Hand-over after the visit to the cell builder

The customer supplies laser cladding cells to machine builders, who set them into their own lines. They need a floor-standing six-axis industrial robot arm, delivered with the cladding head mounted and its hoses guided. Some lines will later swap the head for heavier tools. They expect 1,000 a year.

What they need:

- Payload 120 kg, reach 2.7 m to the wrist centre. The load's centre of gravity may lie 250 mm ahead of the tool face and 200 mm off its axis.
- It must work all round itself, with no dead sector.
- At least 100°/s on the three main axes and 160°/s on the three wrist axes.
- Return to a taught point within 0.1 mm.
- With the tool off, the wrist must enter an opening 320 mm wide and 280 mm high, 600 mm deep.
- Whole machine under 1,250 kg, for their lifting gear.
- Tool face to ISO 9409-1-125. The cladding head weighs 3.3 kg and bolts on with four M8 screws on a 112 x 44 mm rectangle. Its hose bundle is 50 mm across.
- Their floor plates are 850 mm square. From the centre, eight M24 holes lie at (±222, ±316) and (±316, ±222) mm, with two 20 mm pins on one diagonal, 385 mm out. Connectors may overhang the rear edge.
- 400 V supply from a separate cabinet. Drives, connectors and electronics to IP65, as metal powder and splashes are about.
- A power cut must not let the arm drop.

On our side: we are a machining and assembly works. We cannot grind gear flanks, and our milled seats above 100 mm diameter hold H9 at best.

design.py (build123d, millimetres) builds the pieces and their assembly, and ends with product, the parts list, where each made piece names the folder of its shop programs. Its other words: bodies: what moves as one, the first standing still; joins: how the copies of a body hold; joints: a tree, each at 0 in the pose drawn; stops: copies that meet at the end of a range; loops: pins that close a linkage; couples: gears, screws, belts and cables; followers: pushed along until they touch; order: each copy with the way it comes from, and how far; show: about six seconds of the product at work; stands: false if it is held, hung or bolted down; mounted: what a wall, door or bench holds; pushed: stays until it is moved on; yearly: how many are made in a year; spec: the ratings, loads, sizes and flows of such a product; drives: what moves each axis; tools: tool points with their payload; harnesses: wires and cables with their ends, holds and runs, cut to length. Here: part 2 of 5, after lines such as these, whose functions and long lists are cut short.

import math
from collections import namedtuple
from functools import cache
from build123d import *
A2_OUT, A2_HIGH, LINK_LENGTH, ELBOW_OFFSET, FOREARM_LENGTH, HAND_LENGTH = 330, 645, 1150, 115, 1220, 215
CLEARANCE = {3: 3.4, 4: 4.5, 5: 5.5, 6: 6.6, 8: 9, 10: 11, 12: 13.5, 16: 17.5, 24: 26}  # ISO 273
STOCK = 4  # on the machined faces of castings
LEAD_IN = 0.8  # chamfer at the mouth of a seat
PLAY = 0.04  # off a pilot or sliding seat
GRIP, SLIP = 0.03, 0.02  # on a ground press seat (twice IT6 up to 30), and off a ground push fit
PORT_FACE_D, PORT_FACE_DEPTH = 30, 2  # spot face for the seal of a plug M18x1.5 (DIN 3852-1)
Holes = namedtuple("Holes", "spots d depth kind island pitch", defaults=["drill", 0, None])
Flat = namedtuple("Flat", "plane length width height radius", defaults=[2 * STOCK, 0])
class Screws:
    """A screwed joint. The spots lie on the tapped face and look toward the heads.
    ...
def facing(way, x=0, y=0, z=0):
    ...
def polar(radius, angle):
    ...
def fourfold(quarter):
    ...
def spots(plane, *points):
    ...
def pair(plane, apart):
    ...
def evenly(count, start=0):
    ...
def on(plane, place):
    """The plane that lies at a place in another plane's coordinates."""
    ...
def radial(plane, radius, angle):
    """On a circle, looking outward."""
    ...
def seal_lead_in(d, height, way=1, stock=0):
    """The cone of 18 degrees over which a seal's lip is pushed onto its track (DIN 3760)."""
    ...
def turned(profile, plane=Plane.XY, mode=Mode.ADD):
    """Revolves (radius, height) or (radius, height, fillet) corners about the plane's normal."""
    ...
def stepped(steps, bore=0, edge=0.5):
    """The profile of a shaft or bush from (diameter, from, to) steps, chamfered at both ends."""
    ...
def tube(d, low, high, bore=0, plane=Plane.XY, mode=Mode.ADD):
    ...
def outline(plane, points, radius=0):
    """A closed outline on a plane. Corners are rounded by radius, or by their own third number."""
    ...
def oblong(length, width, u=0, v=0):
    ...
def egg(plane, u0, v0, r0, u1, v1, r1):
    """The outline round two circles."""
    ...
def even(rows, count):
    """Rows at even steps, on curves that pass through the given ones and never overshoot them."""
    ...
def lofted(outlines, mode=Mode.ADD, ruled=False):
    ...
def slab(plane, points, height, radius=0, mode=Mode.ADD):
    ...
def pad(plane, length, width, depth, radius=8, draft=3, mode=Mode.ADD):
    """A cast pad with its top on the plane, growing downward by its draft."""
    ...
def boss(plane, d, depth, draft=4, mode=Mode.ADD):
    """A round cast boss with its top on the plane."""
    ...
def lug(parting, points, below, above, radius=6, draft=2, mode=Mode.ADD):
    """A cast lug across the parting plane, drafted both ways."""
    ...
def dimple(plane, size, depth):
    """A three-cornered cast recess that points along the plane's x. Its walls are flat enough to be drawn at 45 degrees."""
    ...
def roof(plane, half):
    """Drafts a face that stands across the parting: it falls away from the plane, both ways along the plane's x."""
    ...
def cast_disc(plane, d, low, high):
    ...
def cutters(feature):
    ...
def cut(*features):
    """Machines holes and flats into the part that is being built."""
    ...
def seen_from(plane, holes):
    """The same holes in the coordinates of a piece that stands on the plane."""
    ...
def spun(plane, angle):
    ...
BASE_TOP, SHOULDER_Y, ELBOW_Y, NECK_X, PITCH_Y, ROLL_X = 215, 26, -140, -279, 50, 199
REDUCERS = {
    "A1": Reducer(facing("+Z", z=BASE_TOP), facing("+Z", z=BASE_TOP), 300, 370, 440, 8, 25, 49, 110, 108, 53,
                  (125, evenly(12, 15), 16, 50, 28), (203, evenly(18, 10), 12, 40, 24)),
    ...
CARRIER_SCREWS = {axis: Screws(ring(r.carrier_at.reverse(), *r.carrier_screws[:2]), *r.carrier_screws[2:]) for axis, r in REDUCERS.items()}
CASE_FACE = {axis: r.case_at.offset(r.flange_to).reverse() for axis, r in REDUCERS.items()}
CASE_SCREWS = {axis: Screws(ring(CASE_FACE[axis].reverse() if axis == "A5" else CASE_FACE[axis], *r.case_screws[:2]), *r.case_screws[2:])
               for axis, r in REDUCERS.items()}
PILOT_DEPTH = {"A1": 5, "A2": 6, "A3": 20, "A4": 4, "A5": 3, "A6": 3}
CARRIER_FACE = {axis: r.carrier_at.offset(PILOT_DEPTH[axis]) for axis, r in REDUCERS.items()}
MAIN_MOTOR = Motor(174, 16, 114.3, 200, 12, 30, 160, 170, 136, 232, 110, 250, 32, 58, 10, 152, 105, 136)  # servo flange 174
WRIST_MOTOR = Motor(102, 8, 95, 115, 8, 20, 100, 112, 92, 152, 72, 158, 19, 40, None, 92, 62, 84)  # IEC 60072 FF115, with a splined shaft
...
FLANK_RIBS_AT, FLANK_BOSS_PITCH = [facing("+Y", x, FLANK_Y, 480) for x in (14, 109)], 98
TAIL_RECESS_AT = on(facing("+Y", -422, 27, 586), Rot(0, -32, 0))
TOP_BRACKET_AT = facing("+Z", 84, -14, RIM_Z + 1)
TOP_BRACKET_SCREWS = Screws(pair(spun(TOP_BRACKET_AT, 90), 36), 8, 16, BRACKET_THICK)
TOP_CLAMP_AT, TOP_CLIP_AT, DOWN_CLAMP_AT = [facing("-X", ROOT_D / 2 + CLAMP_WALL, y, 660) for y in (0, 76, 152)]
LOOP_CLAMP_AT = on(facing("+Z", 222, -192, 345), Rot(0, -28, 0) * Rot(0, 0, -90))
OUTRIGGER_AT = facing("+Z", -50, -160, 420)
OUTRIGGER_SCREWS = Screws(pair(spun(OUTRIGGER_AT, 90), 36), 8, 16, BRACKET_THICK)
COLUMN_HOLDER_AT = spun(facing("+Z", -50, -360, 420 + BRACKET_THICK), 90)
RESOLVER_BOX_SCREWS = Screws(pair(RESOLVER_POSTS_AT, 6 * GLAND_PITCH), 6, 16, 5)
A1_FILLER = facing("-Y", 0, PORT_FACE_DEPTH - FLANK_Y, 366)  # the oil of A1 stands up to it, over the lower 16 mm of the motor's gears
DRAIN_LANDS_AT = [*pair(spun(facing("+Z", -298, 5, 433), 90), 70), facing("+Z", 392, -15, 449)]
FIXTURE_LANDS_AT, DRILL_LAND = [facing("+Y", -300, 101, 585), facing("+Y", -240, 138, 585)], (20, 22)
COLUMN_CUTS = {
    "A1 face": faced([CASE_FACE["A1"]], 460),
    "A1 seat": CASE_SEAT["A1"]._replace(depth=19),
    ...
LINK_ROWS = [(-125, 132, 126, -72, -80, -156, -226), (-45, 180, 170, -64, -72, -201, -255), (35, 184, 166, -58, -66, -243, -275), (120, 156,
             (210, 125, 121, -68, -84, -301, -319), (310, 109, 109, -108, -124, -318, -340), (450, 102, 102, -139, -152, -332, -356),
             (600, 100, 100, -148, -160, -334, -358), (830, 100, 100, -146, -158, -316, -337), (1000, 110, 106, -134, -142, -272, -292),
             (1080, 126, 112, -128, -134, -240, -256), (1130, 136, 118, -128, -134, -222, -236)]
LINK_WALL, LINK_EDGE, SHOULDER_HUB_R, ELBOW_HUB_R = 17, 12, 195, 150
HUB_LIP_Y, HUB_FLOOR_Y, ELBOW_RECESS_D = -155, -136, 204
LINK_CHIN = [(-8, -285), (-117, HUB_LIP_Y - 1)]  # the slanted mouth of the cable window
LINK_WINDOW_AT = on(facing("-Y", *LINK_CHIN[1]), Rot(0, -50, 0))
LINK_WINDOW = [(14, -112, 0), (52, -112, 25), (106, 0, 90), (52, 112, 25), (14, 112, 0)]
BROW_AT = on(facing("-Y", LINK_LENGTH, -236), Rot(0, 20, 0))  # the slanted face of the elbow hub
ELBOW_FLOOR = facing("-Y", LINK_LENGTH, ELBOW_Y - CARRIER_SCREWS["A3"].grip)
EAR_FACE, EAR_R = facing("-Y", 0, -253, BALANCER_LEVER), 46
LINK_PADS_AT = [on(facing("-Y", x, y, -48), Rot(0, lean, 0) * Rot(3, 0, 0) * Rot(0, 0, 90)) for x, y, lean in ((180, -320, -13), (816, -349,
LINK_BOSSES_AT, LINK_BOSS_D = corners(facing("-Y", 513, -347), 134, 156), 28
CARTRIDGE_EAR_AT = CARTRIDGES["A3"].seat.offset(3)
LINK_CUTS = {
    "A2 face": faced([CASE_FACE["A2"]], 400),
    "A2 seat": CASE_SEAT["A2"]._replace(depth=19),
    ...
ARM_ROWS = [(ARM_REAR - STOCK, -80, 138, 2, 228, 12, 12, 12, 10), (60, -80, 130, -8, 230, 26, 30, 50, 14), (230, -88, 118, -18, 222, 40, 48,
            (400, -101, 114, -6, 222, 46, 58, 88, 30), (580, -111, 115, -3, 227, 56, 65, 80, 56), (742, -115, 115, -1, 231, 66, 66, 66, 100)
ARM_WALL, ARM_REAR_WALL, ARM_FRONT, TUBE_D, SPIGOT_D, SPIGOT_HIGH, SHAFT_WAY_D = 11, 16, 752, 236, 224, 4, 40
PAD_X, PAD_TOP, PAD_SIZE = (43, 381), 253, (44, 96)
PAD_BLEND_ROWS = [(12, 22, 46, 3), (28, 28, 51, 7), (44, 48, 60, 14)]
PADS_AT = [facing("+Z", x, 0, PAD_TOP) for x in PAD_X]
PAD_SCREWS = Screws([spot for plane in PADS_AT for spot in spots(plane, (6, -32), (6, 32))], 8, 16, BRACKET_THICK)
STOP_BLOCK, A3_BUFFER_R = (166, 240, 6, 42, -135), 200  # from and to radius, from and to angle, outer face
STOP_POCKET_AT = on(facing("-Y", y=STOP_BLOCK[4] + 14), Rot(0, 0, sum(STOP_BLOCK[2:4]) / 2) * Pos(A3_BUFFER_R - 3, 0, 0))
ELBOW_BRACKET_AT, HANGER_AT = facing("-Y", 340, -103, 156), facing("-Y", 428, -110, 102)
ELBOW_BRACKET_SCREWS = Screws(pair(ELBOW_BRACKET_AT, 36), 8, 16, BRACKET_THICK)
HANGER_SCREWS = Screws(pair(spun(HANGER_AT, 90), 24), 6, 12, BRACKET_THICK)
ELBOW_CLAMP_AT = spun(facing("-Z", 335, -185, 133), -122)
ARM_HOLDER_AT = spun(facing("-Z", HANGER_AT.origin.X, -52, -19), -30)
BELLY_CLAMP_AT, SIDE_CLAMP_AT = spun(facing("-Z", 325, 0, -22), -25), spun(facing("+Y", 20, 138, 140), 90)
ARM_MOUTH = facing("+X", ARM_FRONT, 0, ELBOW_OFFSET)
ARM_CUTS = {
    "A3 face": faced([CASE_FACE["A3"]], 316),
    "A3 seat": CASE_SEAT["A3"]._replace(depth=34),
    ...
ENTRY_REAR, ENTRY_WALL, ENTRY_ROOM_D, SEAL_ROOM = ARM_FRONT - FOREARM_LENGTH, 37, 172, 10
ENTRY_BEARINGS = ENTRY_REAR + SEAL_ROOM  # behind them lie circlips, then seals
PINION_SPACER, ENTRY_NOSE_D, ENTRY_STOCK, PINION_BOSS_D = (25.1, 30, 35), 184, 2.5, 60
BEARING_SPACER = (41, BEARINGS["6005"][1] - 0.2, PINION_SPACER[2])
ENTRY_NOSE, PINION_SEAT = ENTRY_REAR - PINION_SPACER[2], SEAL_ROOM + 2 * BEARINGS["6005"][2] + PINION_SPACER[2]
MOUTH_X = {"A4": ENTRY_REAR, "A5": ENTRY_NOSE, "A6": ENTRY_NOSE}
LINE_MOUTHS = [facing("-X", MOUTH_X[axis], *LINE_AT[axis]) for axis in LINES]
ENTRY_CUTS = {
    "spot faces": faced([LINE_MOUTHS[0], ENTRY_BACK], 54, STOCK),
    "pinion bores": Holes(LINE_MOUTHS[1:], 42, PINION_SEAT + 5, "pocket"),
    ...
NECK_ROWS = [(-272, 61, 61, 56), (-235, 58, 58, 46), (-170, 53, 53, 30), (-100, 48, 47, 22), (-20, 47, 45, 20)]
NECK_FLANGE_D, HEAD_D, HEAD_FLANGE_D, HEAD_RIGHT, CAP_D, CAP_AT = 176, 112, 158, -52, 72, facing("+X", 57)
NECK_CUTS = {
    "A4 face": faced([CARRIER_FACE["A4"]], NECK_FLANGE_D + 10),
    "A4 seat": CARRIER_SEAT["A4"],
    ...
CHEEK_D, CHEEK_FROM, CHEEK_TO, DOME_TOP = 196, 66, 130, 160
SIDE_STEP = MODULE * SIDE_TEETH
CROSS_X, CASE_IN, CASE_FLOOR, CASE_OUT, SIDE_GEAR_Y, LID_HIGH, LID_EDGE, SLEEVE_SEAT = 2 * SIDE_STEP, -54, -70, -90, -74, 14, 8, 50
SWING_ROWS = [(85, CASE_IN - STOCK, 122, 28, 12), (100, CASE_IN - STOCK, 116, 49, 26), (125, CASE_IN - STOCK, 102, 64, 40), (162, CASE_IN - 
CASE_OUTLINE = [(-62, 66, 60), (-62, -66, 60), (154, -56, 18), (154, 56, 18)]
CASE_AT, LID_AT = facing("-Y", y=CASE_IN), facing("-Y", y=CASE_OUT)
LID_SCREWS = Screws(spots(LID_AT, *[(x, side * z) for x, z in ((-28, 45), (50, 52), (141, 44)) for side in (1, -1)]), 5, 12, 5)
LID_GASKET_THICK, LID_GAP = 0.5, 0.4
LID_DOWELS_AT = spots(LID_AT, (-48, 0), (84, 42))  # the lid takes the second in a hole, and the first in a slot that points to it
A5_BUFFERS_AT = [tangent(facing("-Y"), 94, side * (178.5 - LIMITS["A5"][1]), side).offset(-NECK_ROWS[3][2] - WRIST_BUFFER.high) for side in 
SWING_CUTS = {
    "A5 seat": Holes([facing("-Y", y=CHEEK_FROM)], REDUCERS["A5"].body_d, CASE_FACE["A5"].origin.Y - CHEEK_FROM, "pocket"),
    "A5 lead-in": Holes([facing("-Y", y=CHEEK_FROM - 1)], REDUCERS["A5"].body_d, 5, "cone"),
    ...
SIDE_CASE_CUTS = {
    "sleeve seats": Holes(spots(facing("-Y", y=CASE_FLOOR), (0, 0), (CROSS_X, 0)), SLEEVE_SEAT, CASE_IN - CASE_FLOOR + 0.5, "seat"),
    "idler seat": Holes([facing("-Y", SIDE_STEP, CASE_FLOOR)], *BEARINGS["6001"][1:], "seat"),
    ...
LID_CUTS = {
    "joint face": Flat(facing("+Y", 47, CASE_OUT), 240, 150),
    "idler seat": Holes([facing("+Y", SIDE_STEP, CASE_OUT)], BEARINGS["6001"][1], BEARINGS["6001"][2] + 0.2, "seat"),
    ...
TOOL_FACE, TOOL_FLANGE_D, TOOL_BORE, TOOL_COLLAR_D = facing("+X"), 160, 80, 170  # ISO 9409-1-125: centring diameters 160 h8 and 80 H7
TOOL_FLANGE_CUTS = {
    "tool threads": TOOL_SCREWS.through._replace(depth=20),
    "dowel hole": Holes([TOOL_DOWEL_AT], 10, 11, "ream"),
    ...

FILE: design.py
# ================================================================ castings
@cache
def base_outside():
    half = FOOT_SQUARE / 2

    def foot(z, less):
        edge = half - less
        quarter = [(edge - 22, 85 + less, 20), (edge, 115 + less, 20), (edge, FOOT_FLAT - less, 120), (FOOT_FLAT - less, edge, 120), (115 + less, edge, 20), (85 + less, edge - 22, 20)]
        return outline(Plane.XY.offset(z), fourfold(quarter))

    with BuildPart() as part:
        lofted([foot(-STOCK, 0), foot(FOOT_HIGH, 2)])
        turned(BELL)
        pad(on(HATCH_AT, Pos(-5, 0, 0)), BOX_FRONT - BOX_REAR + 10, BOX_WIDTH, BOX_HIGH + STOCK, 8, 1.2)  # connector box
        slab(PANEL_AT, oblong(300, 340), 30, mode=Mode.SUBTRACT)
        pad(facing("+Z", -215, 0, TUNNEL_TOP), 160, BOX_WIDTH + 6, 200, 8, 1.2)  # cable tunnel
        pad(DRAG_RAIL.plane.offset(STOCK), DRAG_RAIL.length - 4, DRAG_RAIL.width - 4, 16, 4)
        for spot in pair(spun(facing("+Z", DRAG_AT.origin.X - 8, 0, DRAG_AT.origin.Z + 23), 90), 2 * DRAG_SPAN + DRAG_EAR):
            pad(spot, DRAG_EAR - 2, 62, 56, 3, 1.2)  # ears of the drag stop
        pad(facing("+Z", *notch("A1").spots[0].offset(-CARTRIDGE_GAP).origin + Vector(-2, 0, 0)), 26, 18, 30, 4, 1.2)  # post under the cartridge of A1
        for spot in FORK_PADS_AT:
            pad(spot, 50, 70, 24, 10, 10)
    return part.part


@cache
def base_core():
    with BuildPart() as part:
        turned(BELL_ROOM)
        slab(PANEL_AT.offset(20), oblong(*PANEL_WINDOW), BOX_REAR - BOX_FRONT - 20 + BOX_WALL, 8)
        slab(HATCH_AT.offset(-40), oblong(*HATCH_WINDOW), 50, 8)
        slab(facing("+X", BOX_FRONT - 40, 0, 102), oblong(186, 156), 200, 16)
    return part.part


def make_base():
    with BuildPart() as part:
        add(base_outside())
        add(base_core(), mode=Mode.SUBTRACT)
        cut(*BASE_CUTS.values())
    return part.part


def drum_section(y, slant, radius, x, z, heel):
    return egg(on(facing("-Y", A2_OUT, y, A2_HIGH), Rot(0, -slant, 0)), 0, 0, radius, x - A2_OUT, z - A2_HIGH, heel)


@cache
def column_outside():
    with BuildPart() as part:
        lofted([drum_section(*row) for row in DRUM_ROWS])
        for angle, end in ((0, 108), (90, 146), (-35, 112)):  # ribs across the drum
            lofted([outline(on(facing("-Y", A2_OUT, y, A2_HIGH), Rot(0, 0, angle) * Pos(-sunk, 0, 0)), DRUM_RIB)
                    for y, sunk in ((21, 6), (27, 0), (end - 22, 1), (end, 20))], ruled=True)
        lofted([egg(Plane.XY.offset(z), *sizes) for z, *sizes in BOWL_ROWS])
        boss(PIVOT_FACE.offset(STOCK), 88, 110, 2)
        turned(FOOT_RING)
        add([tool for angle in evenly(18) for tool in cutters(Flat(radial(facing("+Z", z=RING_Z + 4), 204, angle), 56, 28, 30, 5))],
            mode=Mode.SUBTRACT)  # notches between the screws' lugs
        slab(A2_BUFFERS_AT[1], [(-23, -26), (26, -26), (26, 100), (-24, 156), (-48, 156), (-48, 92), (-23, 92)], -FRONT_STOP_THICK, 6)  # front stop
        slab(A2_BUFFERS_AT[0], [(-23, -100), (74, -100), (74, 26), (-23, 26)], -36, 6)  # rear stop
        boss(CARTRIDGES["A2"].seat.reverse(), 20, 22, 5, Mode.SUBTRACT)
        pad(DOG_AT, *DOG_SIZE, 62, 4, 0)
        lofted([outline(CARTRIDGES["A1"].seat.offset(-depth), [(-100, -60, 0), (14, -12), (14, 12), (-100, 50, 0)], 12) for depth in (0, 20)])  # wing of the A1 cartridge
        for plane in FLANK_RIBS_AT:
            pad(plane.offset(-6), 14, FLANK_BOSS_PITCH, 30, 4, 6)
            for spot in pair(spun(plane, 90), FLANK_BOSS_PITCH):
                extrude(Face(outline(spot, oblong(30, 30), 6)), -38, dir=spot.z_dir, taper=-4)
        pad(TAIL_RECESS_AT.offset(-7).reverse(), 50, 40, 16, 10, 10, Mode.SUBTRACT)
        lofted([outline(LOOP_CLAMP_AT, oblong(84, 36), 6), outline(LOOP_CLAMP_AT.offset(-24), oblong(84, 36), 6)])  # perch of the cable clamp
        slab(facing("+Z", z=308), [(140, -150), (215, -205), (245, -175), (175, -108)], 22, 6)
        pad(OUTRIGGER_AT, 40, 66, 55)
        pad(facing("+Y", 0, FLANK_Y, 338), 90, 60, 44)  # it lies on these two for machining
        pad(on(A1_FILLER, Pos(0, -14, PORT_FACE_DEPTH)), 90, 64, 66)
    return part.part


@cache
def column_cores():
    with BuildPart() as gear_room:
        turned(GEAR_ROOM)
        tube(76, -80, 10, plane=MOTOR_AT["A1"])
    with BuildPart() as bowl_room:
        lofted([egg(Plane.XY.offset(z), *sizes) for z, *sizes in BOWL_ROOM_ROWS])
        tube(66, -60, 75, plane=facing("-Y", 25, -95, 446))  # cable ways to the link arm and to the A2 motor
        tube(66, -50, 70, plane=facing("+X", 110, 115, 535))
        slab(facing("-Y", -150, 200, A1_MOTOR_Z + STOCK), [(-30, 0), (30, 0), (0, 46)], 90, 6)  # the bowl drains through this window
    with BuildPart() as drum_room:
        radius, x, z, heel = DRUM_WINDOW
        lofted([drum_section(A2_MOTOR_Y + STOCK, 0, radius, x, z, heel), drum_section(280, 0, radius + 4, x, z, heel + 4)])
        lofted([drum_section(*row) for row in DRUM_ROOM_ROWS], ruled=True)
        tube(56, -80, 10, plane=MOTOR_AT["A2"])
    with BuildPart() as pin_hole:  # open to the far side for a drift
        tube(PIN_D - 2 * STOCK, -230, 100, plane=PIVOT_FACE)
    return gear_room.part, bowl_room.part, drum_room.part, pin_hole.part


@cache
def column_casting():
    with BuildPart() as part:
        add(column_outside())
        for core in column_cores():
            add(core, mode=Mode.SUBTRACT)
        pad(on(TOP_BRACKET_AT, Pos(2, 0, 0)), 26, 56, 32, draft=1)  # ledge for the bracket
        for spot in RESOLVER_BOX_SCREWS.threads.spots:
            boss(spot.offset(STOCK / 2), 22, 52, 2)
        pad(on(RESOLVER_BOX_SCREWS.threads.spots[1], Pos(0, 10, -31)), 16, 20, 40, 3, 1)  # a web ties the front post to the wall
        for spot in DRAIN_LANDS_AT + FIXTURE_LANDS_AT:
            boss(spot, *DRILL_LAND)
            boss(spot.reverse(), *DRILL_LAND, mode=Mode.SUBTRACT)
    return part.part


def make_column():
    with BuildPart() as part:
        add(column_casting())
        cut(*COLUMN_CUTS.values())
    return part.part


def link_section(x, half_in, half_out, ridge_in, corner_in, corner_out, ridge_out, wall=0):
    a, b = half_in - wall, half_out - wall
    points = [(ridge_in - wall, 0, 0), (corner_in - wall, a), (corner_out + wall, b), (ridge_out + wall, 0, 0), (corner_out + wall, -b), (corner_in - wall, -a)]
    return outline(facing("+X", x), points, LINK_EDGE)


def ear(plane, radius, root, thick, mode=Mode.ADD):
    """A round-ended cast ear behind the plane. It points along the plane's y and thickens toward its root."""
    with BuildPart() as part:
        slab(plane.offset(10), [(-radius - 0.3 * root, -root, 0), (radius + 0.3 * root, -root, 0), (0.9 * radius, radius), (-0.9 * radius, radius)], -thick - 20, radius)
        more = (root + radius) * math.tan(math.radians(1.5))
        slab(on(plane, Pos(-150, 0, 0) * Rot(0, 90, 0)), [(0, radius + 1), (-more, -root - 1), (thick + more, -root - 1), (thick, radius + 1)], 300, mode=Mode.INTERSECT)
    add(part.part, mode=mode)


@cache
def link_outside():
    shoulder, elbow = CASE_FACE["A2"], CARRIER_FACE["A3"]
    with BuildPart() as part:
        tube(2 * ELBOW_HUB_R, -200, STOCK, plane=spun(elbow, 180))
        split(bisect_by=BROW_AT, keep=Keep.BOTTOM)
        fillet(part.edges().filter_by(GeomType.ELLIPSE), 22)
        lofted([link_section(*row) for row in even(LINK_ROWS, 22)])
        slab(facing("+Z", z=-250), [*LINK_CHIN, (-250, HUB_LIP_Y - 1), (-250, LINK_CHIN[0][1])], 500, mode=Mode.SUBTRACT)
        lip = HUB_LIP_Y - shoulder.origin.Y - 3
        turned([(0, STOCK), (SHOULDER_HUB_R, STOCK), (SHOULDER_HUB_R, -60, 200), (186, lip, 14), (0, lip)], shoulder)
        first, last = HORN_ANGLES
        horn = [polar(185, first), *[(*polar(HORN_R + 2, first + (last - first) * k / 6), 8 if k in (0, 6) else 200) for k in range(7)], polar(185, last)]
        slab(facing("-Y", y=HORN_Y + HORN_WIDTH / 2), horn, HORN_WIDTH)  # meets the buffers of A2
        ear(EAR_FACE.offset(2), EAR_R, 85, 128)
        pad(facing("-Z", -60, BALANCER_Y, 156), 400, EYE_WIDTH + 6, 100, draft=1.5, mode=Mode.SUBTRACT)  # fork for the rod eye
        ear(spun(CARTRIDGE_EAR_AT, 180), 26, 40, 24)
        boss(CARTRIDGES["A3"].seat.reverse(), 20, 11, 5, Mode.SUBTRACT)
        lug(Plane.XY, oblong(56, 54, LINK_LENGTH - A3_BUFFER_R, -119), 22, 22)  # meets the buffers of A3
        pad(radial(facing("-Y", y=-112), 210, -142), 8, 22, 22, 3, 45)  # cam on the hub
        for plane in LINK_PADS_AT:
            pad(plane, 96, 40, 32, 10, 8)
        for plane in LINK_BOSSES_AT:
            boss(plane, LINK_BOSS_D, 20, 6)
    return part.part


@cache
def link_cores():
    shoulder, elbow = CASE_FACE["A2"], CARRIER_FACE["A3"]
    floor, seat = HUB_FLOOR_Y - shoulder.origin.Y, REDUCERS["A2"].body_d / 2
    with BuildPart() as room:
        lofted([link_section(*row, wall=LINK_WALL) for row in even(LINK_ROWS, 22)[2:-1]])
        turned([(0, 10), (192, 10), (188, floor, 24), (0, floor)], shoulder, Mode.SUBTRACT)
        turned([(0, floor), (160, floor, 10), (156, floor - 46, 30), (0, floor - 112)], shoulder)
        slab(LINK_WINDOW_AT.offset(-14), LINK_WINDOW, 20)
        slab(facing("+Z", 0, -200, 138), oblong(300, 200), 60, mode=Mode.SUBTRACT)  # the wall under the fork
        tube(ELBOW_RECESS_D + 50, -50, STOCK, plane=ELBOW_FLOOR, mode=Mode.SUBTRACT)
        turned([(0, STOCK), (ELBOW_RECESS_D / 2, STOCK, 8), (ELBOW_RECESS_D / 2, 150), (0, 150)], ELBOW_FLOOR)
    with BuildPart() as reducer_room:
        turned([(0, 20), (seat - STOCK, 20), (seat - STOCK, -12), (seat + 3, -18), (seat + 3, floor + 17, 4), (0, floor + 17)], shoulder)
    with BuildPart() as carrier_room:
        tube(REDUCERS["A3"].carrier_d - 2 * STOCK, STOCK - PILOT_DEPTH["A3"], 20, plane=elbow)
    return room.part, reducer_room.part, carrier_room.part


def make_link_arm():
    with BuildPart() as part:
        add(link_outside())
        add(link_cores(), mode=Mode.SUBTRACT)
        cut(*LINK_CUTS.values())
    return part.part


def arm_section(x, right, left, bottom, top, upper, across, high, radius, wall=0):
    right, left, bottom, top = right + wall, left - wall, bottom + wall, top - wall
    upper, across, high = [max(size - 0.6 * wall, 12) for size in (upper, across, high)]
    fall = math.tan(math.radians(2))  # draft from the middle plane
    points = [(0, top, 0), (right + upper, top + (right + upper) * fall), (right, top - upper - 3), (right, bottom + high + 3),
              (right + across, bottom - (right + across) * fall), (0, bottom, 0), (left - across, bottom + (left - across) * fall),
              (left, bottom + high + 3), (left, top - upper - 3), (left - upper, top - (left - upper) * fall)]
    return outline(facing("+X", x), points, max(radius - wall, 8))


def pad_blend(x, down, half_length, half_width, radius):
    """A section of the fillet round a pad, drafted from the middle plane."""
    side = [(half_length - 2, -half_width), (half_length, 0, 0), (half_length - 2, half_width)]
    return outline(facing("+Z", x, 0, PAD_TOP - down), [*side, *[(-u, -v, *sharp) for u, v, *sharp in side]], radius)


@cache
def arm_outside():
    hub_y = CASE_FACE["A3"].origin.Y
    inner, outer, first, last, face = STOP_BLOCK
    with BuildPart() as part:
        lofted([arm_section(*row) for row in even(ARM_ROWS, 10)])
        pad(MOTOR_AT["A3"].offset(STOCK).reverse(), 180, 180, 130, 26, 1.2, Mode.SUBTRACT)  # bay of the A3 motor
        turned([(0, SPIGOT_HIGH + STOCK), (TUBE_D / 2, SPIGOT_HIGH + STOCK), (TUBE_D / 2 + 1, -14), (TUBE_D / 2 - 16, -28), (0, -28)], spun(ARM_MOUTH, 90))
        turned([(0, hub_y - STOCK), (ELBOW_HUB_R, hub_y - STOCK), (ELBOW_HUB_R + 2, 0), (ELBOW_HUB_R - 8, A3_MOTOR_Y + STOCK, 8), (0, A3_MOTOR_Y + STOCK)], facing("+Y"))
        for x in PAD_X:
            lug(Plane.XZ, oblong(PAD_SIZE[0] + 4, 50, x, PAD_TOP + STOCK - 25), PAD_SIZE[1] / 2, PAD_SIZE[1] / 2, 2)
            lofted([pad_blend(x, *row) for row in PAD_BLEND_ROWS])
        for angle, turn in zip(evenly(4, 45), (-90, 90, -90, 90)):
            dimple(spun(radial(ARM_MOUTH.offset(-78), 114, angle), turn), 26, 4.5)
        lug(Plane.XZ, oblong(90, 30, BELLY_CLAMP_AT.origin.X, BELLY_CLAMP_AT.origin.Z - STOCK + 15), 34, 34, 2)
        lofted([outline(facing("-Y", y=y), [polar(inner - more, first - spread), polar(outer + more, first - spread), polar(outer + more, last + spread),
                                            polar(inner - more, last + spread), polar(inner - more, (first + last) / 2)], 5)
                for y, more, spread in ((face, 0, -0.3), (-34, 4, 0.8))])  # stop block of A3
        pad(ELBOW_BRACKET_AT, 62, 26, 16, draft=10)
        pad(HANGER_AT, 30, 48, 16, draft=10)
        pad(SIDE_CLAMP_AT, 80, 34, 14, draft=10)
    return part.part


@cache
def arm_core():
    rows = even(ARM_ROWS, 10)
    rows[0][0], rows[-1][0] = ARM_REAR + ARM_REAR_WALL, ARM_FRONT - 32
    with BuildPart() as part:
        lofted([arm_section(*row, wall=ARM_WALL) for row in rows])
        tube(2 * ELBOW_HUB_R, 42, 100, plane=facing("-Y"), mode=Mode.SUBTRACT)  # the wall behind the A3 reducer
        slab(facing("+Y", y=6), oblong(208, 208), 160, 36, Mode.SUBTRACT)  # the walls of the motor's bay
        tube(250, -42, 6, plane=facing("+Y"))
        pad(STOP_POCKET_AT, 40, 56, 90, 12)  # cores out the stop block from inside
        for spot in MOTOR_SCREWS["A3"].threads.spots:
            boss(spot, 26, 24, 0, Mode.SUBTRACT)
        tube(74, -50, 10, plane=facing("+Y"), mode=Mode.SUBTRACT)  # oil-tight tube round the input gear
        tube(ENTRY_NOSE_D + 6, -40, 30, plane=ARM_MOUTH)
        tube(44, -40, 30, plane=spots(ARM_MOUTH, LINE_AT["A4"])[0])
        for axis in LINES:
            tube(SHAFT_WAY_D, -24, 30, plane=MOTOR_AT[axis])
        tube(SHAFT_WAY_D, -2 * ELBOW_HUB_R, 0, plane=MOTOR_AT["A6"])
    with BuildPart() as input_hole:
        tube(52, -110, 60, plane=facing("+Y"))
        tube(REDUCERS["A3"].body_d - 2 * STOCK, STOCK - ARM_CUTS["A3 seat"].depth, 30, plane=CASE_FACE["A3"])
    return part.part, input_hole.part


def make_arm_housing():
    with BuildPart() as part:
        add(arm_outside())
        add(arm_core(), mode=Mode.SUBTRACT)
        cut(*ARM_CUTS.values())
    return part.part


ENTRY_FRONT, ENTRY_FLOOR, ENTRY_SEAT_TO, ENTRY_TAPER_FROM = CASE_FACE["A4"].origin.X, ENTRY_REAR + ENTRY_WALL, NECK_X - REDUCERS["A4"].length - 1, -395
ENTRY_OUTSIDE = [(ENTRY_NOSE_D / 2, ENTRY_NOSE), (ENTRY_NOSE_D / 2, ENTRY_REAR),
                 ((SPIGOT_D - PLAY) / 2 - LEAD_IN, ENTRY_REAR), ((SPIGOT_D - PLAY) / 2, ENTRY_REAR + LEAD_IN), ((SPIGOT_D - PLAY) / 2, ENTRY_REAR + SPIGOT_HIGH + 0.3),
                 (TUBE_D / 2 - 1, ENTRY_REAR + SPIGOT_HIGH + 0.3), (TUBE_D / 2, ENTRY_REAR + SPIGOT_HIGH + 1.3), (TUBE_D / 2, ENTRY_TAPER_FROM),
                 (REDUCERS["A4"].flange_d / 2, ENTRY_FRONT)]
ENTRY_INSIDE = [(REDUCERS["A4"].body_d / 2 + LEAD_IN, ENTRY_FRONT), (REDUCERS["A4"].body_d / 2, ENTRY_FRONT - 2), (REDUCERS["A4"].body_d / 2, ENTRY_SEAT_TO),
                (ENTRY_ROOM_D / 2, ENTRY_SEAT_TO), (ENTRY_ROOM_D / 2, ENTRY_FLOOR, 3)]


def pinion_boss(mode=Mode.ADD):
    """It holds the front bearing of the A4 pinion"""
    boss(LINE_MOUTHS[0].offset(-PINION_SEAT - 3).reverse(), PINION_BOSS_D, 40, 2, mode)


@cache
def entry_outside():
    rear, front, radius = ENTRY_REAR - ENTRY_STOCK, ENTRY_FRONT + ENTRY_STOCK, TUBE_D / 2 + ENTRY_STOCK
    with BuildPart() as part:
        turned([(0, rear), (radius, rear), (radius + 2.7, front), (0, front)], facing("+X"))
        for mouth in LINE_MOUTHS[1:]:
            boss(mouth.offset(ENTRY_STOCK), PINION_BOSS_D, 40, 2)
    return part.part


def make_entry_housing():
    with BuildPart() as part:
        add(entry_outside())
        turned([(0, ENTRY_NOSE), *ENTRY_OUTSIDE, *ENTRY_INSIDE, (0, ENTRY_FLOOR)], facing("+X"), Mode.INTERSECT)
        pinion_boss()
        cut(*ENTRY_CUTS.values())
    return part.part


def roofed_section(x, right, left, half, right_radius, left_radius):
    """A rounded section whose sides lean in from z = 0 for draft."""
    lean = half * math.tan(math.radians(2))
    return outline(facing("+X", x), [(left, 0), (left - lean, half, left_radius), (right + lean, half, right_radius),
                                     (right, 0), (right + lean, -half, right_radius), (left - lean, -half, left_radius)])


@cache
def neck_outside():
    rear, screw_face, left = CARRIER_FACE["A4"].origin.X, NECK_X + CARRIER_SCREWS["A4"].grip, CARRIER_FACE["A5"].origin.Y
    under = PITCH_Y - CARRIER_SCREWS["A5"].grip
    with BuildPart() as part:
        lofted([roofed_section(x, -wide, wide, high, radius, radius) for x, wide, high, radius in even(NECK_ROWS, 7)])
        for angle in evenly(4, 45):
            dimple(spun(radial(facing("+X", -246), 62.5, angle), 180), 15, 4)
        cast_disc(spun(facing("+X"), 90), NECK_FLANGE_D, rear - STOCK, screw_face + STOCK)
        cast_disc(spun(facing("+Y"), 90), HEAD_D, HEAD_RIGHT - STOCK, under + STOCK)
        cast_disc(spun(facing("+Y"), 90), HEAD_FLANGE_D, under - STOCK, left + STOCK)
        turned([(0, 0), (42, -1.5), (42, -36), (0, -36)], CAP_AT)  # boss of the sealing cap
    return part.part


@cache
def neck_core():
    front = -BIG_MITRE.end
    with BuildPart() as part:
        turned([(0, -330), (20.5, -330), (20.5, -262), (46, -254, 8), (36, -100), (36, front - 22, 6), (20.5, front - 17),
                (20.5, front - 4.5), (27.5, front + 6),  # a funnel leads the front bearing into its seat
                (37.5, front + 6, 3), (37.5, 38), (33, 42), (33, 110), (0, 110)], spun(facing("+X"), 90))
        turned([(0, -95), (29, -95), (29, -32), (44, -28, 5), (44, 95), (0, 95)], facing("+Y"))
    return part.part


def make_neck():
    with BuildPart() as part:
        add(neck_outside())
        add(neck_core(), mode=Mode.SUBTRACT)
        cut(*NECK_CUTS.values())
    return part.part

@cache
def swing_outside():
    front, radius = CASE_FACE["A6"].origin.X, REDUCERS["A6"].flange_d / 2
    with BuildPart() as cheek:
        turned([(0, CHEEK_FROM - 4), (CHEEK_D / 2, CHEEK_FROM - 4), (CHEEK_D / 2, CHEEK_TO, 12), (44, DOME_TOP, 110), (0, DOME_TOP + 3)], spun(facing("+Y"), 180))
        tube(18, -26, 2, plane=CARTRIDGES["A5"].seat)
        roof(spun(facing("-Y", y=CHEEK_FROM), 90), CHEEK_D)
    with BuildPart() as part:
        lofted([roofed_section(x, right, left, half, 5, corner) for x, right, left, half, corner in even(SWING_ROWS, 6)])
        roof(spun(facing("-X", SWING_ROWS[0][0] + 0.5), 90), CHEEK_D)
        lofted([roofed_section(x, CHEEK_FROM + 3, left, half, 4, corner) for x, left, half, corner in ((40, 128, 82, 24), (128, 94, 50, 16))])  # web to the cheek
        for plane in A5_BUFFERS_AT:
            pad(plane.reverse(), 70, WRIST_BUFFER.d + 4, 14, 4, 20, Mode.SUBTRACT)  # seats of the buffers
        add(cheek.part)
        cast_disc(spun(facing("+X"), 90), 2 * radius, front - 17.5, front + STOCK)
    return part.part


@cache
def swing_cores():
    floor, seat = CASE_FACE["A5"].origin.Y, REDUCERS["A5"].body_d / 2
    with BuildPart() as cheek_room:
        turned([(0, 10), (seat - 3, 10), (seat - 3, floor - 3), (49, floor - 3), (47, DOME_TOP - 18, 8), (0, DOME_TOP - 15)], facing("+Y"))
    with BuildPart() as bevel_room:
        turned([(0, CROSS_X - 8), (26, CROSS_X - 8, 8), (28, 140), (45, 148, 4), (45, 235), (0, 235)], facing("+X"))
    return cheek_room.part, bevel_room.part


def make_swing_housing():
    with BuildPart() as part:
        add(swing_outside())
        add(swing_cores(), mode=Mode.SUBTRACT)
        cut(*SWING_CUTS.values())
    return part.part


GEAR_POCKET = Flat(facing("-Y", SIDE_STEP, CASE_FLOOR), CROSS_X + 66, 66, CASE_FLOOR - CASE_OUT, 32)


def make_side_case():
    with BuildPart() as part:
        slab(CASE_AT, CASE_OUTLINE, CASE_IN - CASE_OUT - LID_GAP)
        cut(GEAR_POCKET, *SIDE_CASE_CUTS.values())
    return part.part


@cache
def lid_outside():
    def rim(height, less):
        return outline(LID_AT.offset(height), [(x - math.copysign(less, x), z - math.copysign(less, z), r - less) for x, z, r in CASE_OUTLINE])

    with BuildPart() as part:
        lofted([rim(-2, -0.1), rim(5, 0.25), rim(LID_HIGH + 1, 7)], ruled=True)
        slab(on(LID_AT, Pos(-80, 0, 0) * Rot(0, 90, 0)), [(3, -70), (-LID_EDGE, -70), (-LID_HIGH, 0), (-LID_EDGE, 70), (3, 70)], 260, mode=Mode.INTERSECT)  # the crease
    return part.part


def make_side_lid():
    with BuildPart() as part:
        add(lid_outside())
        cut(*LID_CUTS.values())
    return part.part


TOOL_FLANGE_REAR, TOOL_FLANGE_SEAT = CARRIER_FACE["A6"].origin.X, REDUCERS["A6"].carrier_d / 2
TOOL_FLANGE_PROFILE = [*stepped([(TOOL_COLLAR_D, TOOL_FLANGE_REAR, TOOL_FLANGE_REAR + 6)], edge=LEAD_IN)[:-2], ((TOOL_FLANGE_D - PLAY) / 2, TOOL_FLANGE_REAR + 6),
                       *stepped([(TOOL_FLANGE_D - PLAY, TOOL_FLANGE_REAR + 6, 0)], edge=LEAD_IN)[2:-2],
                       (TOOL_BORE / 2 + LEAD_IN, 0), (TOOL_BORE / 2, -LEAD_IN), (TOOL_BORE / 2, -8), (12.5, -8), (12.5, TOOL_FLANGE_REAR + 3),
                       (TOOL_FLANGE_SEAT, TOOL_FLANGE_REAR + 3), (TOOL_FLANGE_SEAT, TOOL_FLANGE_REAR + LEAD_IN), (TOOL_FLANGE_SEAT + LEAD_IN, TOOL_FLANGE_REAR)]


def make_tool_flange():
    with BuildPart() as part:
        turned(TOOL_FLANGE_PROFILE, TOOL_FACE)
        cut(*TOOL_FLANGE_CUTS.values())
    return part.part


# ================================================================ gears and shafts
def teeth_outline(module, teeth, place, virtual=None, backlash=BACKLASH, addendum=1):
    """Involute teeth of 20 degrees, the first on +x. place maps (radius, angle) to a point."""
    count = virtual or teeth
    pitch = module * count / 2
    base, root, tip = pitch * math.cos(math.radians(20)), pitch - 1.25 * module, pitch + addendum * module

    def half(r):
        rolled = [math.acos(min(base / radius, 1)) for radius in (pitch, r)]
        lag = [math.tan(a) - a for a in rolled]
        return math.degrees((math.pi * module / 2 - backlash) / (2 * pitch) + lag[0] - lag[1]) * count / teeth

    radii = [root + (tip - root) * share for share in (0, 0.2, 0.4, 0.6, 0.8, 1)]
    edges = []
    for middle in evenly(teeth):
        rising = [place(r, middle - half(r)) for r in radii]
        falling = [place(r, middle + half(r)) for r in radii[::-1]]
        edges += [Edge.make_spline(rising), Edge.make_three_point_arc(rising[-1], place(tip, middle), falling[0]), Edge.make_spline(falling),
                  Edge.make_line(falling[-1], place(root, middle + 360 / teeth - half(root)))]
    return Wire(edges)


def spur(module, teeth, low, high, backlash=BACKLASH):
    extrude(Face(teeth_outline(module, teeth, lambda r, angle: Vector(*polar(r, angle), low), backlash=backlash)), high - low, dir=(0, 0, 1))


def meshing(teeth, turn, toward, other_teeth):
    """The turn of a gear that lies in the direction toward from one that is turned by turn."""
    return toward + 180 + 180 / other_teeth + (toward - turn) * teeth / other_teeth


def keyway(bore, key, low, high):
    """The hub's keyway, on +x."""
    reach = bore / 2 + KEYS[key][2]
    slab(Plane.XY.offset(low), oblong(reach, key, reach / 2), high - low, mode=Mode.SUBTRACT)


# A key in a shaft, on +x: the shaft's diameter, the key's middle along the shaft, its width and length.
KeySeat = namedtuple("KeySeat", "shaft z width length")


def key_floor(seat):
    return Plane((seat.shaft / 2 - KEYS[seat.width][1], 0, seat.z), (0, 0, 1), (1, 0, 0))


def key_shape(seat, mode):
    add(make_key(seat.width, seat.length).moved(key_floor(seat).location), mode=mode)


@cache
def make_key(width, length):
    with BuildPart() as part:
        with BuildSketch():
            SlotOverall(length, width)
        extrude(amount=KEYS[width][0])
    return part.part


def gear_blank(module, teeth, width, bore):
    radius = module * (teeth + 2) / 2
    return [(radius, 0), (radius, width), *stepped([(2 * radius, 0, width)], bore)[-4:]]


def make_wheel(axis):
    line = LINES[axis]
    with BuildPart() as part:
        spur(MODULE, line.teeth, 0, GEAR_WIDTH)
        turned([(0, 0), (0, GEAR_WIDTH), *gear_blank(MODULE, line.teeth, GEAR_WIDTH, line.bore)[2:]], mode=Mode.SUBTRACT)
        keyway(line.bore, line.key, 0, GEAR_WIDTH)
    return part.part


def make_a4_wheel():
    return make_wheel("A4")


def make_a5_wheel():
    return make_wheel("A5")


def make_a6_wheel():
    return make_wheel("A6")


A1_PINION_HUB, A1_PINION_LENGTH = 50, MAIN_MOTOR.shaft_length - 3


def make_a1_pinion():
    with BuildPart() as part:
        spur(A1_MODULE, A1_PINION_TEETH, 0, A1_GEAR_WIDTH, A1_BACKLASH)
        tube(A1_PINION_HUB, A1_GEAR_WIDTH, A1_PINION_LENGTH)
        turned([(0, 0), (0, A1_PINION_LENGTH), *gear_blank(A1_MODULE, A1_PINION_TEETH, A1_PINION_LENGTH, MAIN_MOTOR.shaft)[2:]], mode=Mode.SUBTRACT)
        keyway(MAIN_MOTOR.shaft, MAIN_MOTOR.key, 0, A1_PINION_LENGTH)
    return part.part


# steps: (diameter, from, to); grooves for circlips (DIN 471) likewise; gear and spline: teeth, from, to.
Shaft = namedtuple("Shaft", "steps keys grooves gear spline", defaults=[(), (), None, None])
# Wrist motors and pinions end in the same tail: a nose that finds the coupling, a short involute spline, and a neck into which the hob runs out.
SPLINE_MODULE, SPLINE_TEETH, SPLINE_LENGTH, TAIL_NECK_D, TAIL_NOSE, TAIL_LENGTH = 1, 17, 12, 14, 5, 31
PINION_SHOULDER, MOTOR_SHOULDER = ENTRY_NOSE - 5, ARM_REAR - FOREARM_LENGTH + WRIST_MOTOR.shaft_length - TAIL_LENGTH


def with_tail(shaft):
    root = shaft.steps[0][1]
    low = root - TAIL_LENGTH + TAIL_NOSE
    return shaft._replace(steps=[(TAIL_NECK_D, low - TAIL_NOSE, low), (SPLINE_MODULE * (SPLINE_TEETH + 2), low, root), *shaft.steps],
                          grooves=[(TAIL_NECK_D, low + SPLINE_LENGTH, root), *shaft.grooves], spline=(SPLINE_TEETH, low, low + SPLINE_LENGTH))


def pinion_shaft(axis):
    clip, shoulder, x = MOUTH_X[axis] + SEAL_ROOM, MOUTH_X[axis] + PINION_SEAT, LINES[axis].x
    return with_tail(Shaft([(25, PINION_SHOULDER, shoulder), (30, shoulder, x + GEAR_WIDTH)], grooves=[(23.9, clip - 1.3, clip)], gear=(PINION_TEETH, x, x + GEAR_WIDTH)))


PINION_SHAFTS = {axis: pinion_shaft(axis) for axis in LINES}
# A connecting shaft is a tube 30 x 2 with a toothed coupling pressed into each end. The greased splines take up what motor and pinion
# are out of line. Hinged there, 805 apart, it first whirls at 7400 rpm; the motors reach 5160.
# An O-ring in each coupling's mouth, squeezed by 16% against the shoulder, keeps the grease in and the shaft in the middle.
COUPLING_D, COUPLING_COLLAR, COUPLING_LENGTH, COUPLING_SEAT, COUPLING_BORE, COUPLING_GRIP, CONNECTING_BORE = 30, 15, 40, 26.5, 15.6, 0.06, 26
COUPLING_FACES, COUPLING_RING = (MOTOR_SHOULDER + 1, PINION_SHOULDER - 1), (TAIL_NECK_D, 3.5)
COUPLING_PRESS_SEAT = (COUPLING_SEAT + COUPLING_GRIP, COUPLING_COLLAR, COUPLING_LENGTH)
COUPLING_PROFILE = [*stepped([(COUPLING_D, 0, COUPLING_COLLAR), COUPLING_PRESS_SEAT], COUPLING_BORE)[:-2], (COUPLING_BORE / 2, 5), (10.5, 0)]
CONNECTING_ENDS = COUPLING_FACES[0] + COUPLING_COLLAR, COUPLING_FACES[1] - COUPLING_COLLAR
CONNECTING_SEATS = [[(r, end + way * depth) for r, depth in ((COUPLING_SEAT / 2 + 0.4, 0), (COUPLING_SEAT / 2, 0.7), (COUPLING_SEAT / 2, 26), (CONNECTING_BORE / 2, 27))]
                    for end, way in zip(CONNECTING_ENDS, (1, -1))]
TUBE_FRONT_BEARING, TUBE_BORE = -BIG_MITRE.end - BEARINGS["6906"][2], 16
A5_TUBE = Shaft([(LINES["A5"].bore + GRIP, LINES["A6"].x + GEAR_WIDTH + 1, LINES["A5"].x + GEAR_WIDTH), (30, LINES["A5"].x + GEAR_WIDTH, NECK_X + 9), (35, NECK_X + 9, TUBE_FRONT_BEARING),
                 (30, TUBE_FRONT_BEARING, -BIG_MITRE.end), (BIG_MITRE.bore + GRIP, -BIG_MITRE.end, -SMALL_MITRE.end - 1)],
                [KeySeat(LINES["A5"].bore, LINES["A5"].x + 8, LINES["A5"].key, 12), KeySeat(BIG_MITRE.bore, -BIG_MITRE.end + 11, BIG_MITRE.key, 12)], [(28.6, NECK_X - 1.6, NECK_X)])
# The A6 shaft runs in the tube on three drawn-cup needle bearings HK 1516 (ISO 3245): one beside its wheel, and a spaced pair behind its mitre gear.
# Its skin is hardened, and ground under size by as much as the gears' press fits close the tube's ends. Low keys leave a wall over the cups.
NEEDLE_BEARING, NEEDLE_SPAN, NEEDLE_SEAT = (15, 21, 16), 48, 20.98  # the seat is 21 N6
A6_SHAFT = Shaft([(10, ENTRY_BEARINGS - 4, ENTRY_BEARINGS + 8), (LINES["A6"].bore - 0.2, ENTRY_BEARINGS + 8, LINES["A6"].x), (LINES["A6"].bore + GRIP, LINES["A6"].x, LINES["A6"].x + GEAR_WIDTH),
                  (NEEDLE_BEARING[0] - SLIP, LINES["A6"].x + GEAR_WIDTH, -SMALL_MITRE.end), (SMALL_MITRE.bore + GRIP, -SMALL_MITRE.end, -SMALL_MITRE.bore_from)],
                 [KeySeat(LINES["A6"].bore, LINES["A6"].x + 8, 4, 14), KeySeat(12, -SMALL_MITRE.end + 10, 4, 14)], [(9.6, ENTRY_BEARINGS - 1.1, ENTRY_BEARINGS)])
SIDE_GEAR = (SIDE_TEETH, -SIDE_GEAR_Y, SIDE_GEAR_WIDTH - SIDE_GEAR_Y)
CROSS_SHAFT = Shaft([(SMALL_MITRE.bore + GRIP, SMALL_MITRE.bore_from, SMALL_MITRE.end), (15, SMALL_MITRE.end, -CASE_FLOOR), (19, -CASE_FLOOR, SIDE_GEAR[2])],
                    [KeySeat(12, SMALL_MITRE.end - 10, 4, 14)], gear=SIDE_GEAR)
IDLER = Shaft([(12, -CASE_FLOOR - 8, -CASE_FLOOR), (16, -CASE_FLOOR, -CASE_OUT), (12, -CASE_OUT, 8 - CASE_OUT)], gear=SIDE_GEAR)
DRAG_ROD_END = DRAG_SPAN + DRAG_EAR + 8
DRAG_ROD = Shaft([(DRAG_ROD_D - 0.1, -DRAG_ROD_END, DRAG_ROD_END)], grooves=[(28.6, middle - 0.8, middle + 0.8) for middle in (6 - DRAG_ROD_END, DRAG_ROD_END - 6)])


def make_shaft(shaft):
    profile = stepped(shaft.steps)
    if shaft.spline:
        profile[5:6] = seal_lead_in(*shaft.steps[2][:2])
    with BuildPart() as part:
        turned(profile)
        for d, low, high in shaft.grooves:
            tube(d + 6, low, high, d, mode=Mode.SUBTRACT)
        for seat in shaft.keys:
            key_shape(seat, Mode.SUBTRACT)
        if shaft.gear:
            spur(MODULE, *shaft.gear)
        if shaft.spline:
            tube(2 * TAIL_NECK_D, *shaft.spline[1:], TAIL_NECK_D, mode=Mode.SUBTRACT)
            spur(SPLINE_MODULE, *shaft.spline)
    return part.part


def make_a4_pinion():
    return make_shaft(PINION_SHAFTS["A4"])


def make_a5_pinion():
    return make_shaft(PINION_SHAFTS["A5"])


def make_a6_pinion():
    return make_shaft(PINION_SHAFTS["A6"])


def make_connecting_shaft():
    rear, front = CONNECTING_SEATS
    return make_turned([*[(COUPLING_D / 2, end) for end in CONNECTING_ENDS], *front, *rear[::-1]])


def make_drag_rod():
    return make_shaft(DRAG_ROD)


def make_a6_shaft():
    return make_shaft(A6_SHAFT)


def make_cross_shaft():
    return make_shaft(CROSS_SHAFT)


def make_idler():
    return make_shaft(IDLER)


TUBE_ENDS = A5_TUBE.steps[0][1], A5_TUBE.steps[-1][2]
REAR_NEEDLES, FRONT_NEEDLES = TUBE_ENDS[0] + 1, TUBE_ENDS[1] - NEEDLE_BEARING[2]
MIDDLE_NEEDLES = FRONT_NEEDLES - NEEDLE_SPAN
NEEDLE_FLOORS = REAR_NEEDLES + NEEDLE_BEARING[2] + 1, MIDDLE_NEEDLES - 1
NEEDLE_SEATS = [(NEEDLE_SEAT, TUBE_ENDS[0], NEEDLE_FLOORS[0]), (NEEDLE_SEAT, NEEDLE_FLOORS[1], TUBE_ENDS[1])]
TUBE_INSIDE = [(NEEDLE_SEAT / 2 + 0.4, TUBE_ENDS[1]), (NEEDLE_SEAT / 2, TUBE_ENDS[1] - 0.7), (NEEDLE_SEAT / 2, NEEDLE_FLOORS[1]), (TUBE_BORE / 2, NEEDLE_FLOORS[1] - 1),
               (TUBE_BORE / 2, NEEDLE_FLOORS[0] + 1), (NEEDLE_SEAT / 2, NEEDLE_FLOORS[0]), (NEEDLE_SEAT / 2, TUBE_ENDS[0] + 0.7), (NEEDLE_SEAT / 2 + 0.4, TUBE_ENDS[0])]


def make_a5_tube():
    with BuildPart() as part:
        add(make_shaft(A5_TUBE))
        turned([(0, TUBE_ENDS[0]), (0, TUBE_ENDS[1]), *TUBE_INSIDE], mode=Mode.SUBTRACT)
    return part.part


PINION_SPACER_PROFILE, BEARING_SPACER_PROFILE = [stepped([(outside, 0, length)], bore, 0.3) for bore, outside, length in (PINION_SPACER, BEARING_SPACER)]
SLEEVE_ENDS = SMALL_MITRE.end, 2 - CASE_FLOOR
SLEEVE_GRIP = 0.08  # it stays tight in the warm aluminium case
# The seals of A5 and A1 run on hardened, plunge-ground tracks of the two sleeves.
A5_TRACK, SLEEVE_PRESS_SEAT = (SLEEVE_SEAT - SLIP, SLEEVE_ENDS[0] - 3, -CASE_IN), (SLEEVE_SEAT + SLEEVE_GRIP, -CASE_IN, -CASE_FLOOR)
# Each cross shaft runs in two angular contact bearings, back to back. A shim under the outer one sets their end play to 0.02.
CROSS_BEARING_D, CROSS_BEARING_WIDTH = BEARINGS["7202"][1:]
CROSS_BEARINGS = SLEEVE_ENDS[0], -CASE_FLOOR - CROSS_BEARING_WIDTH
SLEEVE_SHOULDERS, BEARING_SHIM = (CROSS_BEARINGS[0] + CROSS_BEARING_WIDTH, CROSS_BEARINGS[1] - SHIM), (25, CROSS_BEARING_D, SHIM)
SLEEVE_BORES = [(CROSS_BEARING_D, A5_TRACK[1], SLEEVE_SHOULDERS[0]), (CROSS_BEARING_D, SLEEVE_SHOULDERS[1], SLEEVE_ENDS[1])]
BEARING_SLEEVE_PROFILE = [*seal_lead_in(*A5_TRACK[:2]), *stepped([A5_TRACK, SLEEVE_PRESS_SEAT, (56, -CASE_FLOOR, SLEEVE_ENDS[1])])[2:-2],
                          (CROSS_BEARING_D / 2 + 0.5, SLEEVE_ENDS[1]), (CROSS_BEARING_D / 2, SLEEVE_ENDS[1] - 0.5), (CROSS_BEARING_D / 2, SLEEVE_SHOULDERS[1]), (13.5, SLEEVE_SHOULDERS[1]),
                          (13.5, SLEEVE_SHOULDERS[0]), (CROSS_BEARING_D / 2, SLEEVE_SHOULDERS[0]), (CROSS_BEARING_D / 2, A5_TRACK[1] + 0.5), (CROSS_BEARING_D / 2 + 0.5, A5_TRACK[1])]
SLEEVE_COLLAR, SLEEVE_GROOVE = SLEEVE_D + 4 - 2 * PLAY, (SLEEVE_D + 1, 2, 4.8)  # an O-ring here keeps the oil of A1 out of the base
A1_TRACK = (SLEEVE_D, SLEEVE_TOP - BASE_TOP - 25, SLEEVE_TOP - BASE_TOP)
CABLE_SLEEVE_PROFILE = stepped([(SLEEVE_FLANGE[0] - 0.2, -SLEEVE_FLANGE[1], 0), (SLEEVE_COLLAR, 0, 7), (SLEEVE_D + 1, 7, A1_TRACK[1]), A1_TRACK], SLEEVE_BORE, 1.5)
CABLE_SLEEVE_PROFILE[-6:-4] = seal_lead_in(*A1_TRACK[::2], -1)[::-1]
PIN_SEAT = (PIN_D - PLAY, -PIN_LENGTH, 0)
PIN_DISC_D, PIN_DISC_THICK = 62, 5
PIN_SCREWS = Screws(pair(spun(Plane.XY, 90), 22), 8, 16, PIN_DISC_THICK)


def make_turned(profile, *grooves):
    with BuildPart() as part:
        turned(profile)
        for d, low, high in grooves:
            tube(d + 6, low, high, d, mode=Mode.SUBTRACT)
    return part.part


def coupling_teeth():
    return teeth_outline(SPLINE_MODULE, SPLINE_TEETH, lambda r, angle: Vector(polar(r, angle)), backlash=0, addendum=1.2)


def make_coupling():
    with BuildPart() as part:
        turned(COUPLING_PROFILE)
        extrude(Face(coupling_teeth()), COUPLING_LENGTH, dir=(0, 0, 1), mode=Mode.SUBTRACT)
    return part.part


def make_pinion_spacer():
    return make_turned(PINION_SPACER_PROFILE)


def make_bearing_spacer():
    return make_turned(BEARING_SPACER_PROFILE)


SLIDER_FOOT = Plane.XY.offset(-SLIDER[2] / 2)
SLIDER_OUTLINE, FINGER_OUTLINE = [(*p, 2) for p in oblong(*SLIDER[:2])], [(*p, FINGER[2]) for p in oblong(SLIDER[0], FINGER[0])]
SLIDER_BORE = Holes([facing("+Y", y=SLIDER[1] / 2)], DRAG_ROD_D, SLIDER[1] + 0.5, "seat")


def make_drag_slider():
    with BuildPart() as part:
        slab(SLIDER_FOOT, SLIDER_OUTLINE, SLIDER[2])
        slab(Plane.XY, FINGER_OUTLINE, FINGER[1])
        cut(SLIDER_BORE)
    return part.part


def make_bearing_sleeve():
    return make_turned(BEARING_SLEEVE_PROFILE)


def make_cable_sleeve():
    return make_turned(CABLE_SLEEVE_PROFILE, SLEEVE_GROOVE)


def make_balancer_pin():
    with BuildPart() as part:
        add(make_turned(stepped([PIN_SEAT], edge=1.5), PIN_GROOVE))
        cut(PIN_SCREWS.threads)
    return part.part


# ================================================================ plates and brackets
# A laser-cut plate that rises from its plane. rim: an outline's corners, or a diameter. windows: outlines. holes are cut, threads drilled and tapped.
Plate = namedtuple("Plate", "plane thick rim holes threads windows", defaults=[(), (), ()])
# A bent strip. Its middle line lies on the plane; it is as wide along the plane's normal as span says. radius: inside the bends. foot: length and width of a wider end.
# waist: how far from the end, how long and how wide it is where a cable tie lies.
Strip = namedtuple("Strip", "plane thick radius line span holes foot waist", defaults=[None, None])
MIDDLE, BEND_S235, BEND_S355 = BRACKET_THICK / 2, 1.2 * BRACKET_THICK, 2.25 * BRACKET_THICK


def foam_gasket(cover, window, *screws):
    """It lies under the cover, drawn as thick as it is cut, with holes that grip the spacers."""
    plane = cover.plane.offset(-(GASKET_GAP + GASKET_THICK) / 2)
    return Plate(plane, GASKET_THICK, cover.rim, [Holes(each.heads, SPACERS[each.size][1] - 0.3, each.grip + 1) for each in screws], windows=[window])


PANEL = Plate(PANEL_AT.offset(GASKET_GAP), PANEL_THICK, [(*p, 8) for p in oblong(*PANEL_SIZE)],
              [PANEL_SCREWS.clear, EARTH_SCREW.clear, Holes([DATA_INLET_AT], 20, PANEL_THICK + 1)], [MOTOR_INLET_SCREWS.through, DATA_INLET_SCREWS.through],
              [[(*p, 2) for p in oblong(112, 35, -12, 80)]])
PANEL_GASKET = foam_gasket(PANEL, [(*p, 8) for p in oblong(*PANEL_WINDOW)], PANEL_SCREWS, EARTH_SCREW)
HATCH = Plate(HATCH_AT.offset(GASKET_GAP), COVER_THICK, [(*p, 8) for p in oblong(*HATCH_SIZE)], [HATCH_SCREWS.clear])
HATCH_GASKET = foam_gasket(HATCH, [(*p, 8) for p in oblong(*HATCH_WINDOW)], HATCH_SCREWS)
PAN_QUARTER = [(PAN_HALF, -PAN_EAR, 8), (PAN_SCREW_R + PAN_EAR, -PAN_EAR, 8), (PAN_SCREW_R + PAN_EAR, PAN_EAR, 8), (PAN_HALF, PAN_EAR, 8),
               *[(*polar(PAN_HALF / math.cos(math.pi / 8), angle), 200) for angle in evenly(8, 22.5)[:2]]]
FLOOR_PAN = Plate(PAN_AT, COVER_THICK, fourfold(PAN_QUARTER), [PAN_SCREWS.clear])
LID_GASKET = Plate(LID_AT.offset(-(LID_GAP + LID_GASKET_THICK) / 2), LID_GASKET_THICK, CASE_OUTLINE,
                   [LID_SCREWS.clear, Holes([spot.offset(1) for spot in LID_DOWELS_AT], 4.5, 2)],
                   windows=[[(*p, GEAR_POCKET.radius) for p in oblong(GEAR_POCKET.length, GEAR_POCKET.width, SIDE_STEP)]])
PIN_DISC = Plate(Plane.XY, PIN_DISC_THICK, PIN_DISC_D, [PIN_SCREWS.clear])
OUTRIGGER = Plate(facing("+Z", OUTRIGGER_AT.origin.X, 0, OUTRIGGER_AT.origin.Z), BRACKET_THICK, [(*p, 8) for p in oblong(40, 278, 0, -269)],
                  [OUTRIGGER_SCREWS.clear], [clamp_screws(COLUMN_HOLDER_AT, CONDUIT_D).through])
TOP_BRACKET = Strip(facing("-Y", y=TOP_CLIP_AT.origin.Y), BRACKET_THICK, BEND_S355,
                    [(94, TOP_BRACKET_AT.origin.Z + MIDDLE), (TOP_CLAMP_AT.origin.X + MIDDLE, TOP_BRACKET_AT.origin.Z + MIDDLE), (TOP_CLAMP_AT.origin.X + MIDDLE, 680)],
                    (56, 118), [TOP_BRACKET_SCREWS.clear, clamp_screws(TOP_CLAMP_AT, ROOT_D).through, clamp_screws(DOWN_CLAMP_AT, ROOT_D).through,
                                clamp_screws(TOP_CLIP_AT, DATA_D).through], (40, 240))
TONGUE_HIGH, TONGUE_LENGTH, TONGUE_WAIST = 33, 170, (12, 10, 20)
TONGUE = Strip(Plane.XZ, BRACKET_THICK, BEND_S355, [(-22, MIDDLE), (28, MIDDLE), (50, TONGUE_HIGH), (TONGUE_LENGTH, TONGUE_HIGH)], (-15, 15),
               [Holes(pair(Plane.XY.offset(BRACKET_THICK), 24), CLEARANCE[6], BRACKET_THICK + 1)], waist=TONGUE_WAIST)
GAUGE_FACE = spun(facing("+X", NECK_X - REDUCERS["A4"].flange_from), A4_GAUGE_ANGLE)
GAUGE_SCREWS = Screws(CASE_SCREWS["A4"].threads.spots[2:4], 8, 35, CASE_SCREWS["A4"].grip + BRACKET_THICK)  # two of the reducer's screws, longer
CASE_SCREWS["A4"].heads = CASE_SCREWS["A4"].heads[:2] + CASE_SCREWS["A4"].heads[4:]
GAUGE_BRACKET = Strip(on(GAUGE_FACE, Rot(90, 0, 0)), BRACKET_THICK, BEND_S235, [(95, MIDDLE), (A4_GAUGE_R - MIDDLE, MIDDLE), (A4_GAUGE_R - MIDDLE, 52)], (-17, 17),
                      [GAUGE_SCREWS.clear, Holes([CARTRIDGES["A4"].seat], 8, BRACKET_THICK + 1, "tap through", pitch=1)])
ELBOW_BRACKET = Strip(facing("+X", ELBOW_BRACKET_AT.origin.X), BRACKET_THICK, BEND_S235,
                      [(ELBOW_BRACKET_AT.origin.Y - MIDDLE, 170), (ELBOW_BRACKET_AT.origin.Y - MIDDLE, ELBOW_CLAMP_AT.origin.Z + MIDDLE), (-224, ELBOW_CLAMP_AT.origin.Z + MIDDLE)],
                      (-32, 28), [ELBOW_BRACKET_SCREWS.clear, clamp_screws(ELBOW_CLAMP_AT, TRUNK_D).through])
HANGER = Strip(facing("+X", HANGER_AT.origin.X), BRACKET_THICK, BEND_S355,
               [(HANGER_AT.origin.Y - MIDDLE, 126), (HANGER_AT.origin.Y - MIDDLE, ARM_HOLDER_AT.origin.Z + MIDDLE), (-20, ARM_HOLDER_AT.origin.Z + MIDDLE)],
               (-20, 20), [HANGER_SCREWS.clear, clamp_screws(ARM_HOLDER_AT, CONDUIT_D).through], (66, 92))

# Hose carrier on the forearm.
CARRIER_Z, RING_X, RING_D, RING_BORE, RING_THICK = 332, (4, 475), 86, 56, 36
RINGS_AT = [spun(facing("+Z", x, 0, CARRIER_Z + BRACKET_THICK), 90) for x in RING_X]
REAR_RING_SCREWS = Screws(pair(RINGS_AT[0].reverse(), 68), 6, 25, 2 * BRACKET_THICK)
FRONT_RING_SCREWS = Screws(pair(RINGS_AT[1].reverse(), 68), 6, 20, BRACKET_THICK)
DECK_SCREWS = Screws(pair(spun(facing("-Z", RING_X[0] + PAD_X[1] - PAD_X[0], 0, CARRIER_Z), 90), 68), 6, 12, BRACKET_THICK)
CARRIER_FOOT = Strip(Plane.XZ, BRACKET_THICK, BEND_S235, [(22, MIDDLE), (-18, MIDDLE), (-18, CARRIER_Z - PAD_TOP - MIDDLE), (-54, CARRIER_Z - PAD_TOP - MIDDLE)], (-45, 45),
                     [seen_from(PADS_AT[0], holes._replace(spots=holes.spots[:2])) for holes in (PAD_SCREWS.clear, REAR_RING_SCREWS.clear)])
DECK_TOP = facing("+Z", z=CARRIER_Z + BRACKET_THICK)
DECK_CLEAT_AT, SPARE_SCREWS = on(DECK_TOP, Pos(298, 32, 0)), Screws(spots(DECK_TOP, (76, 34), (112, 34)), 8, 16, 0)
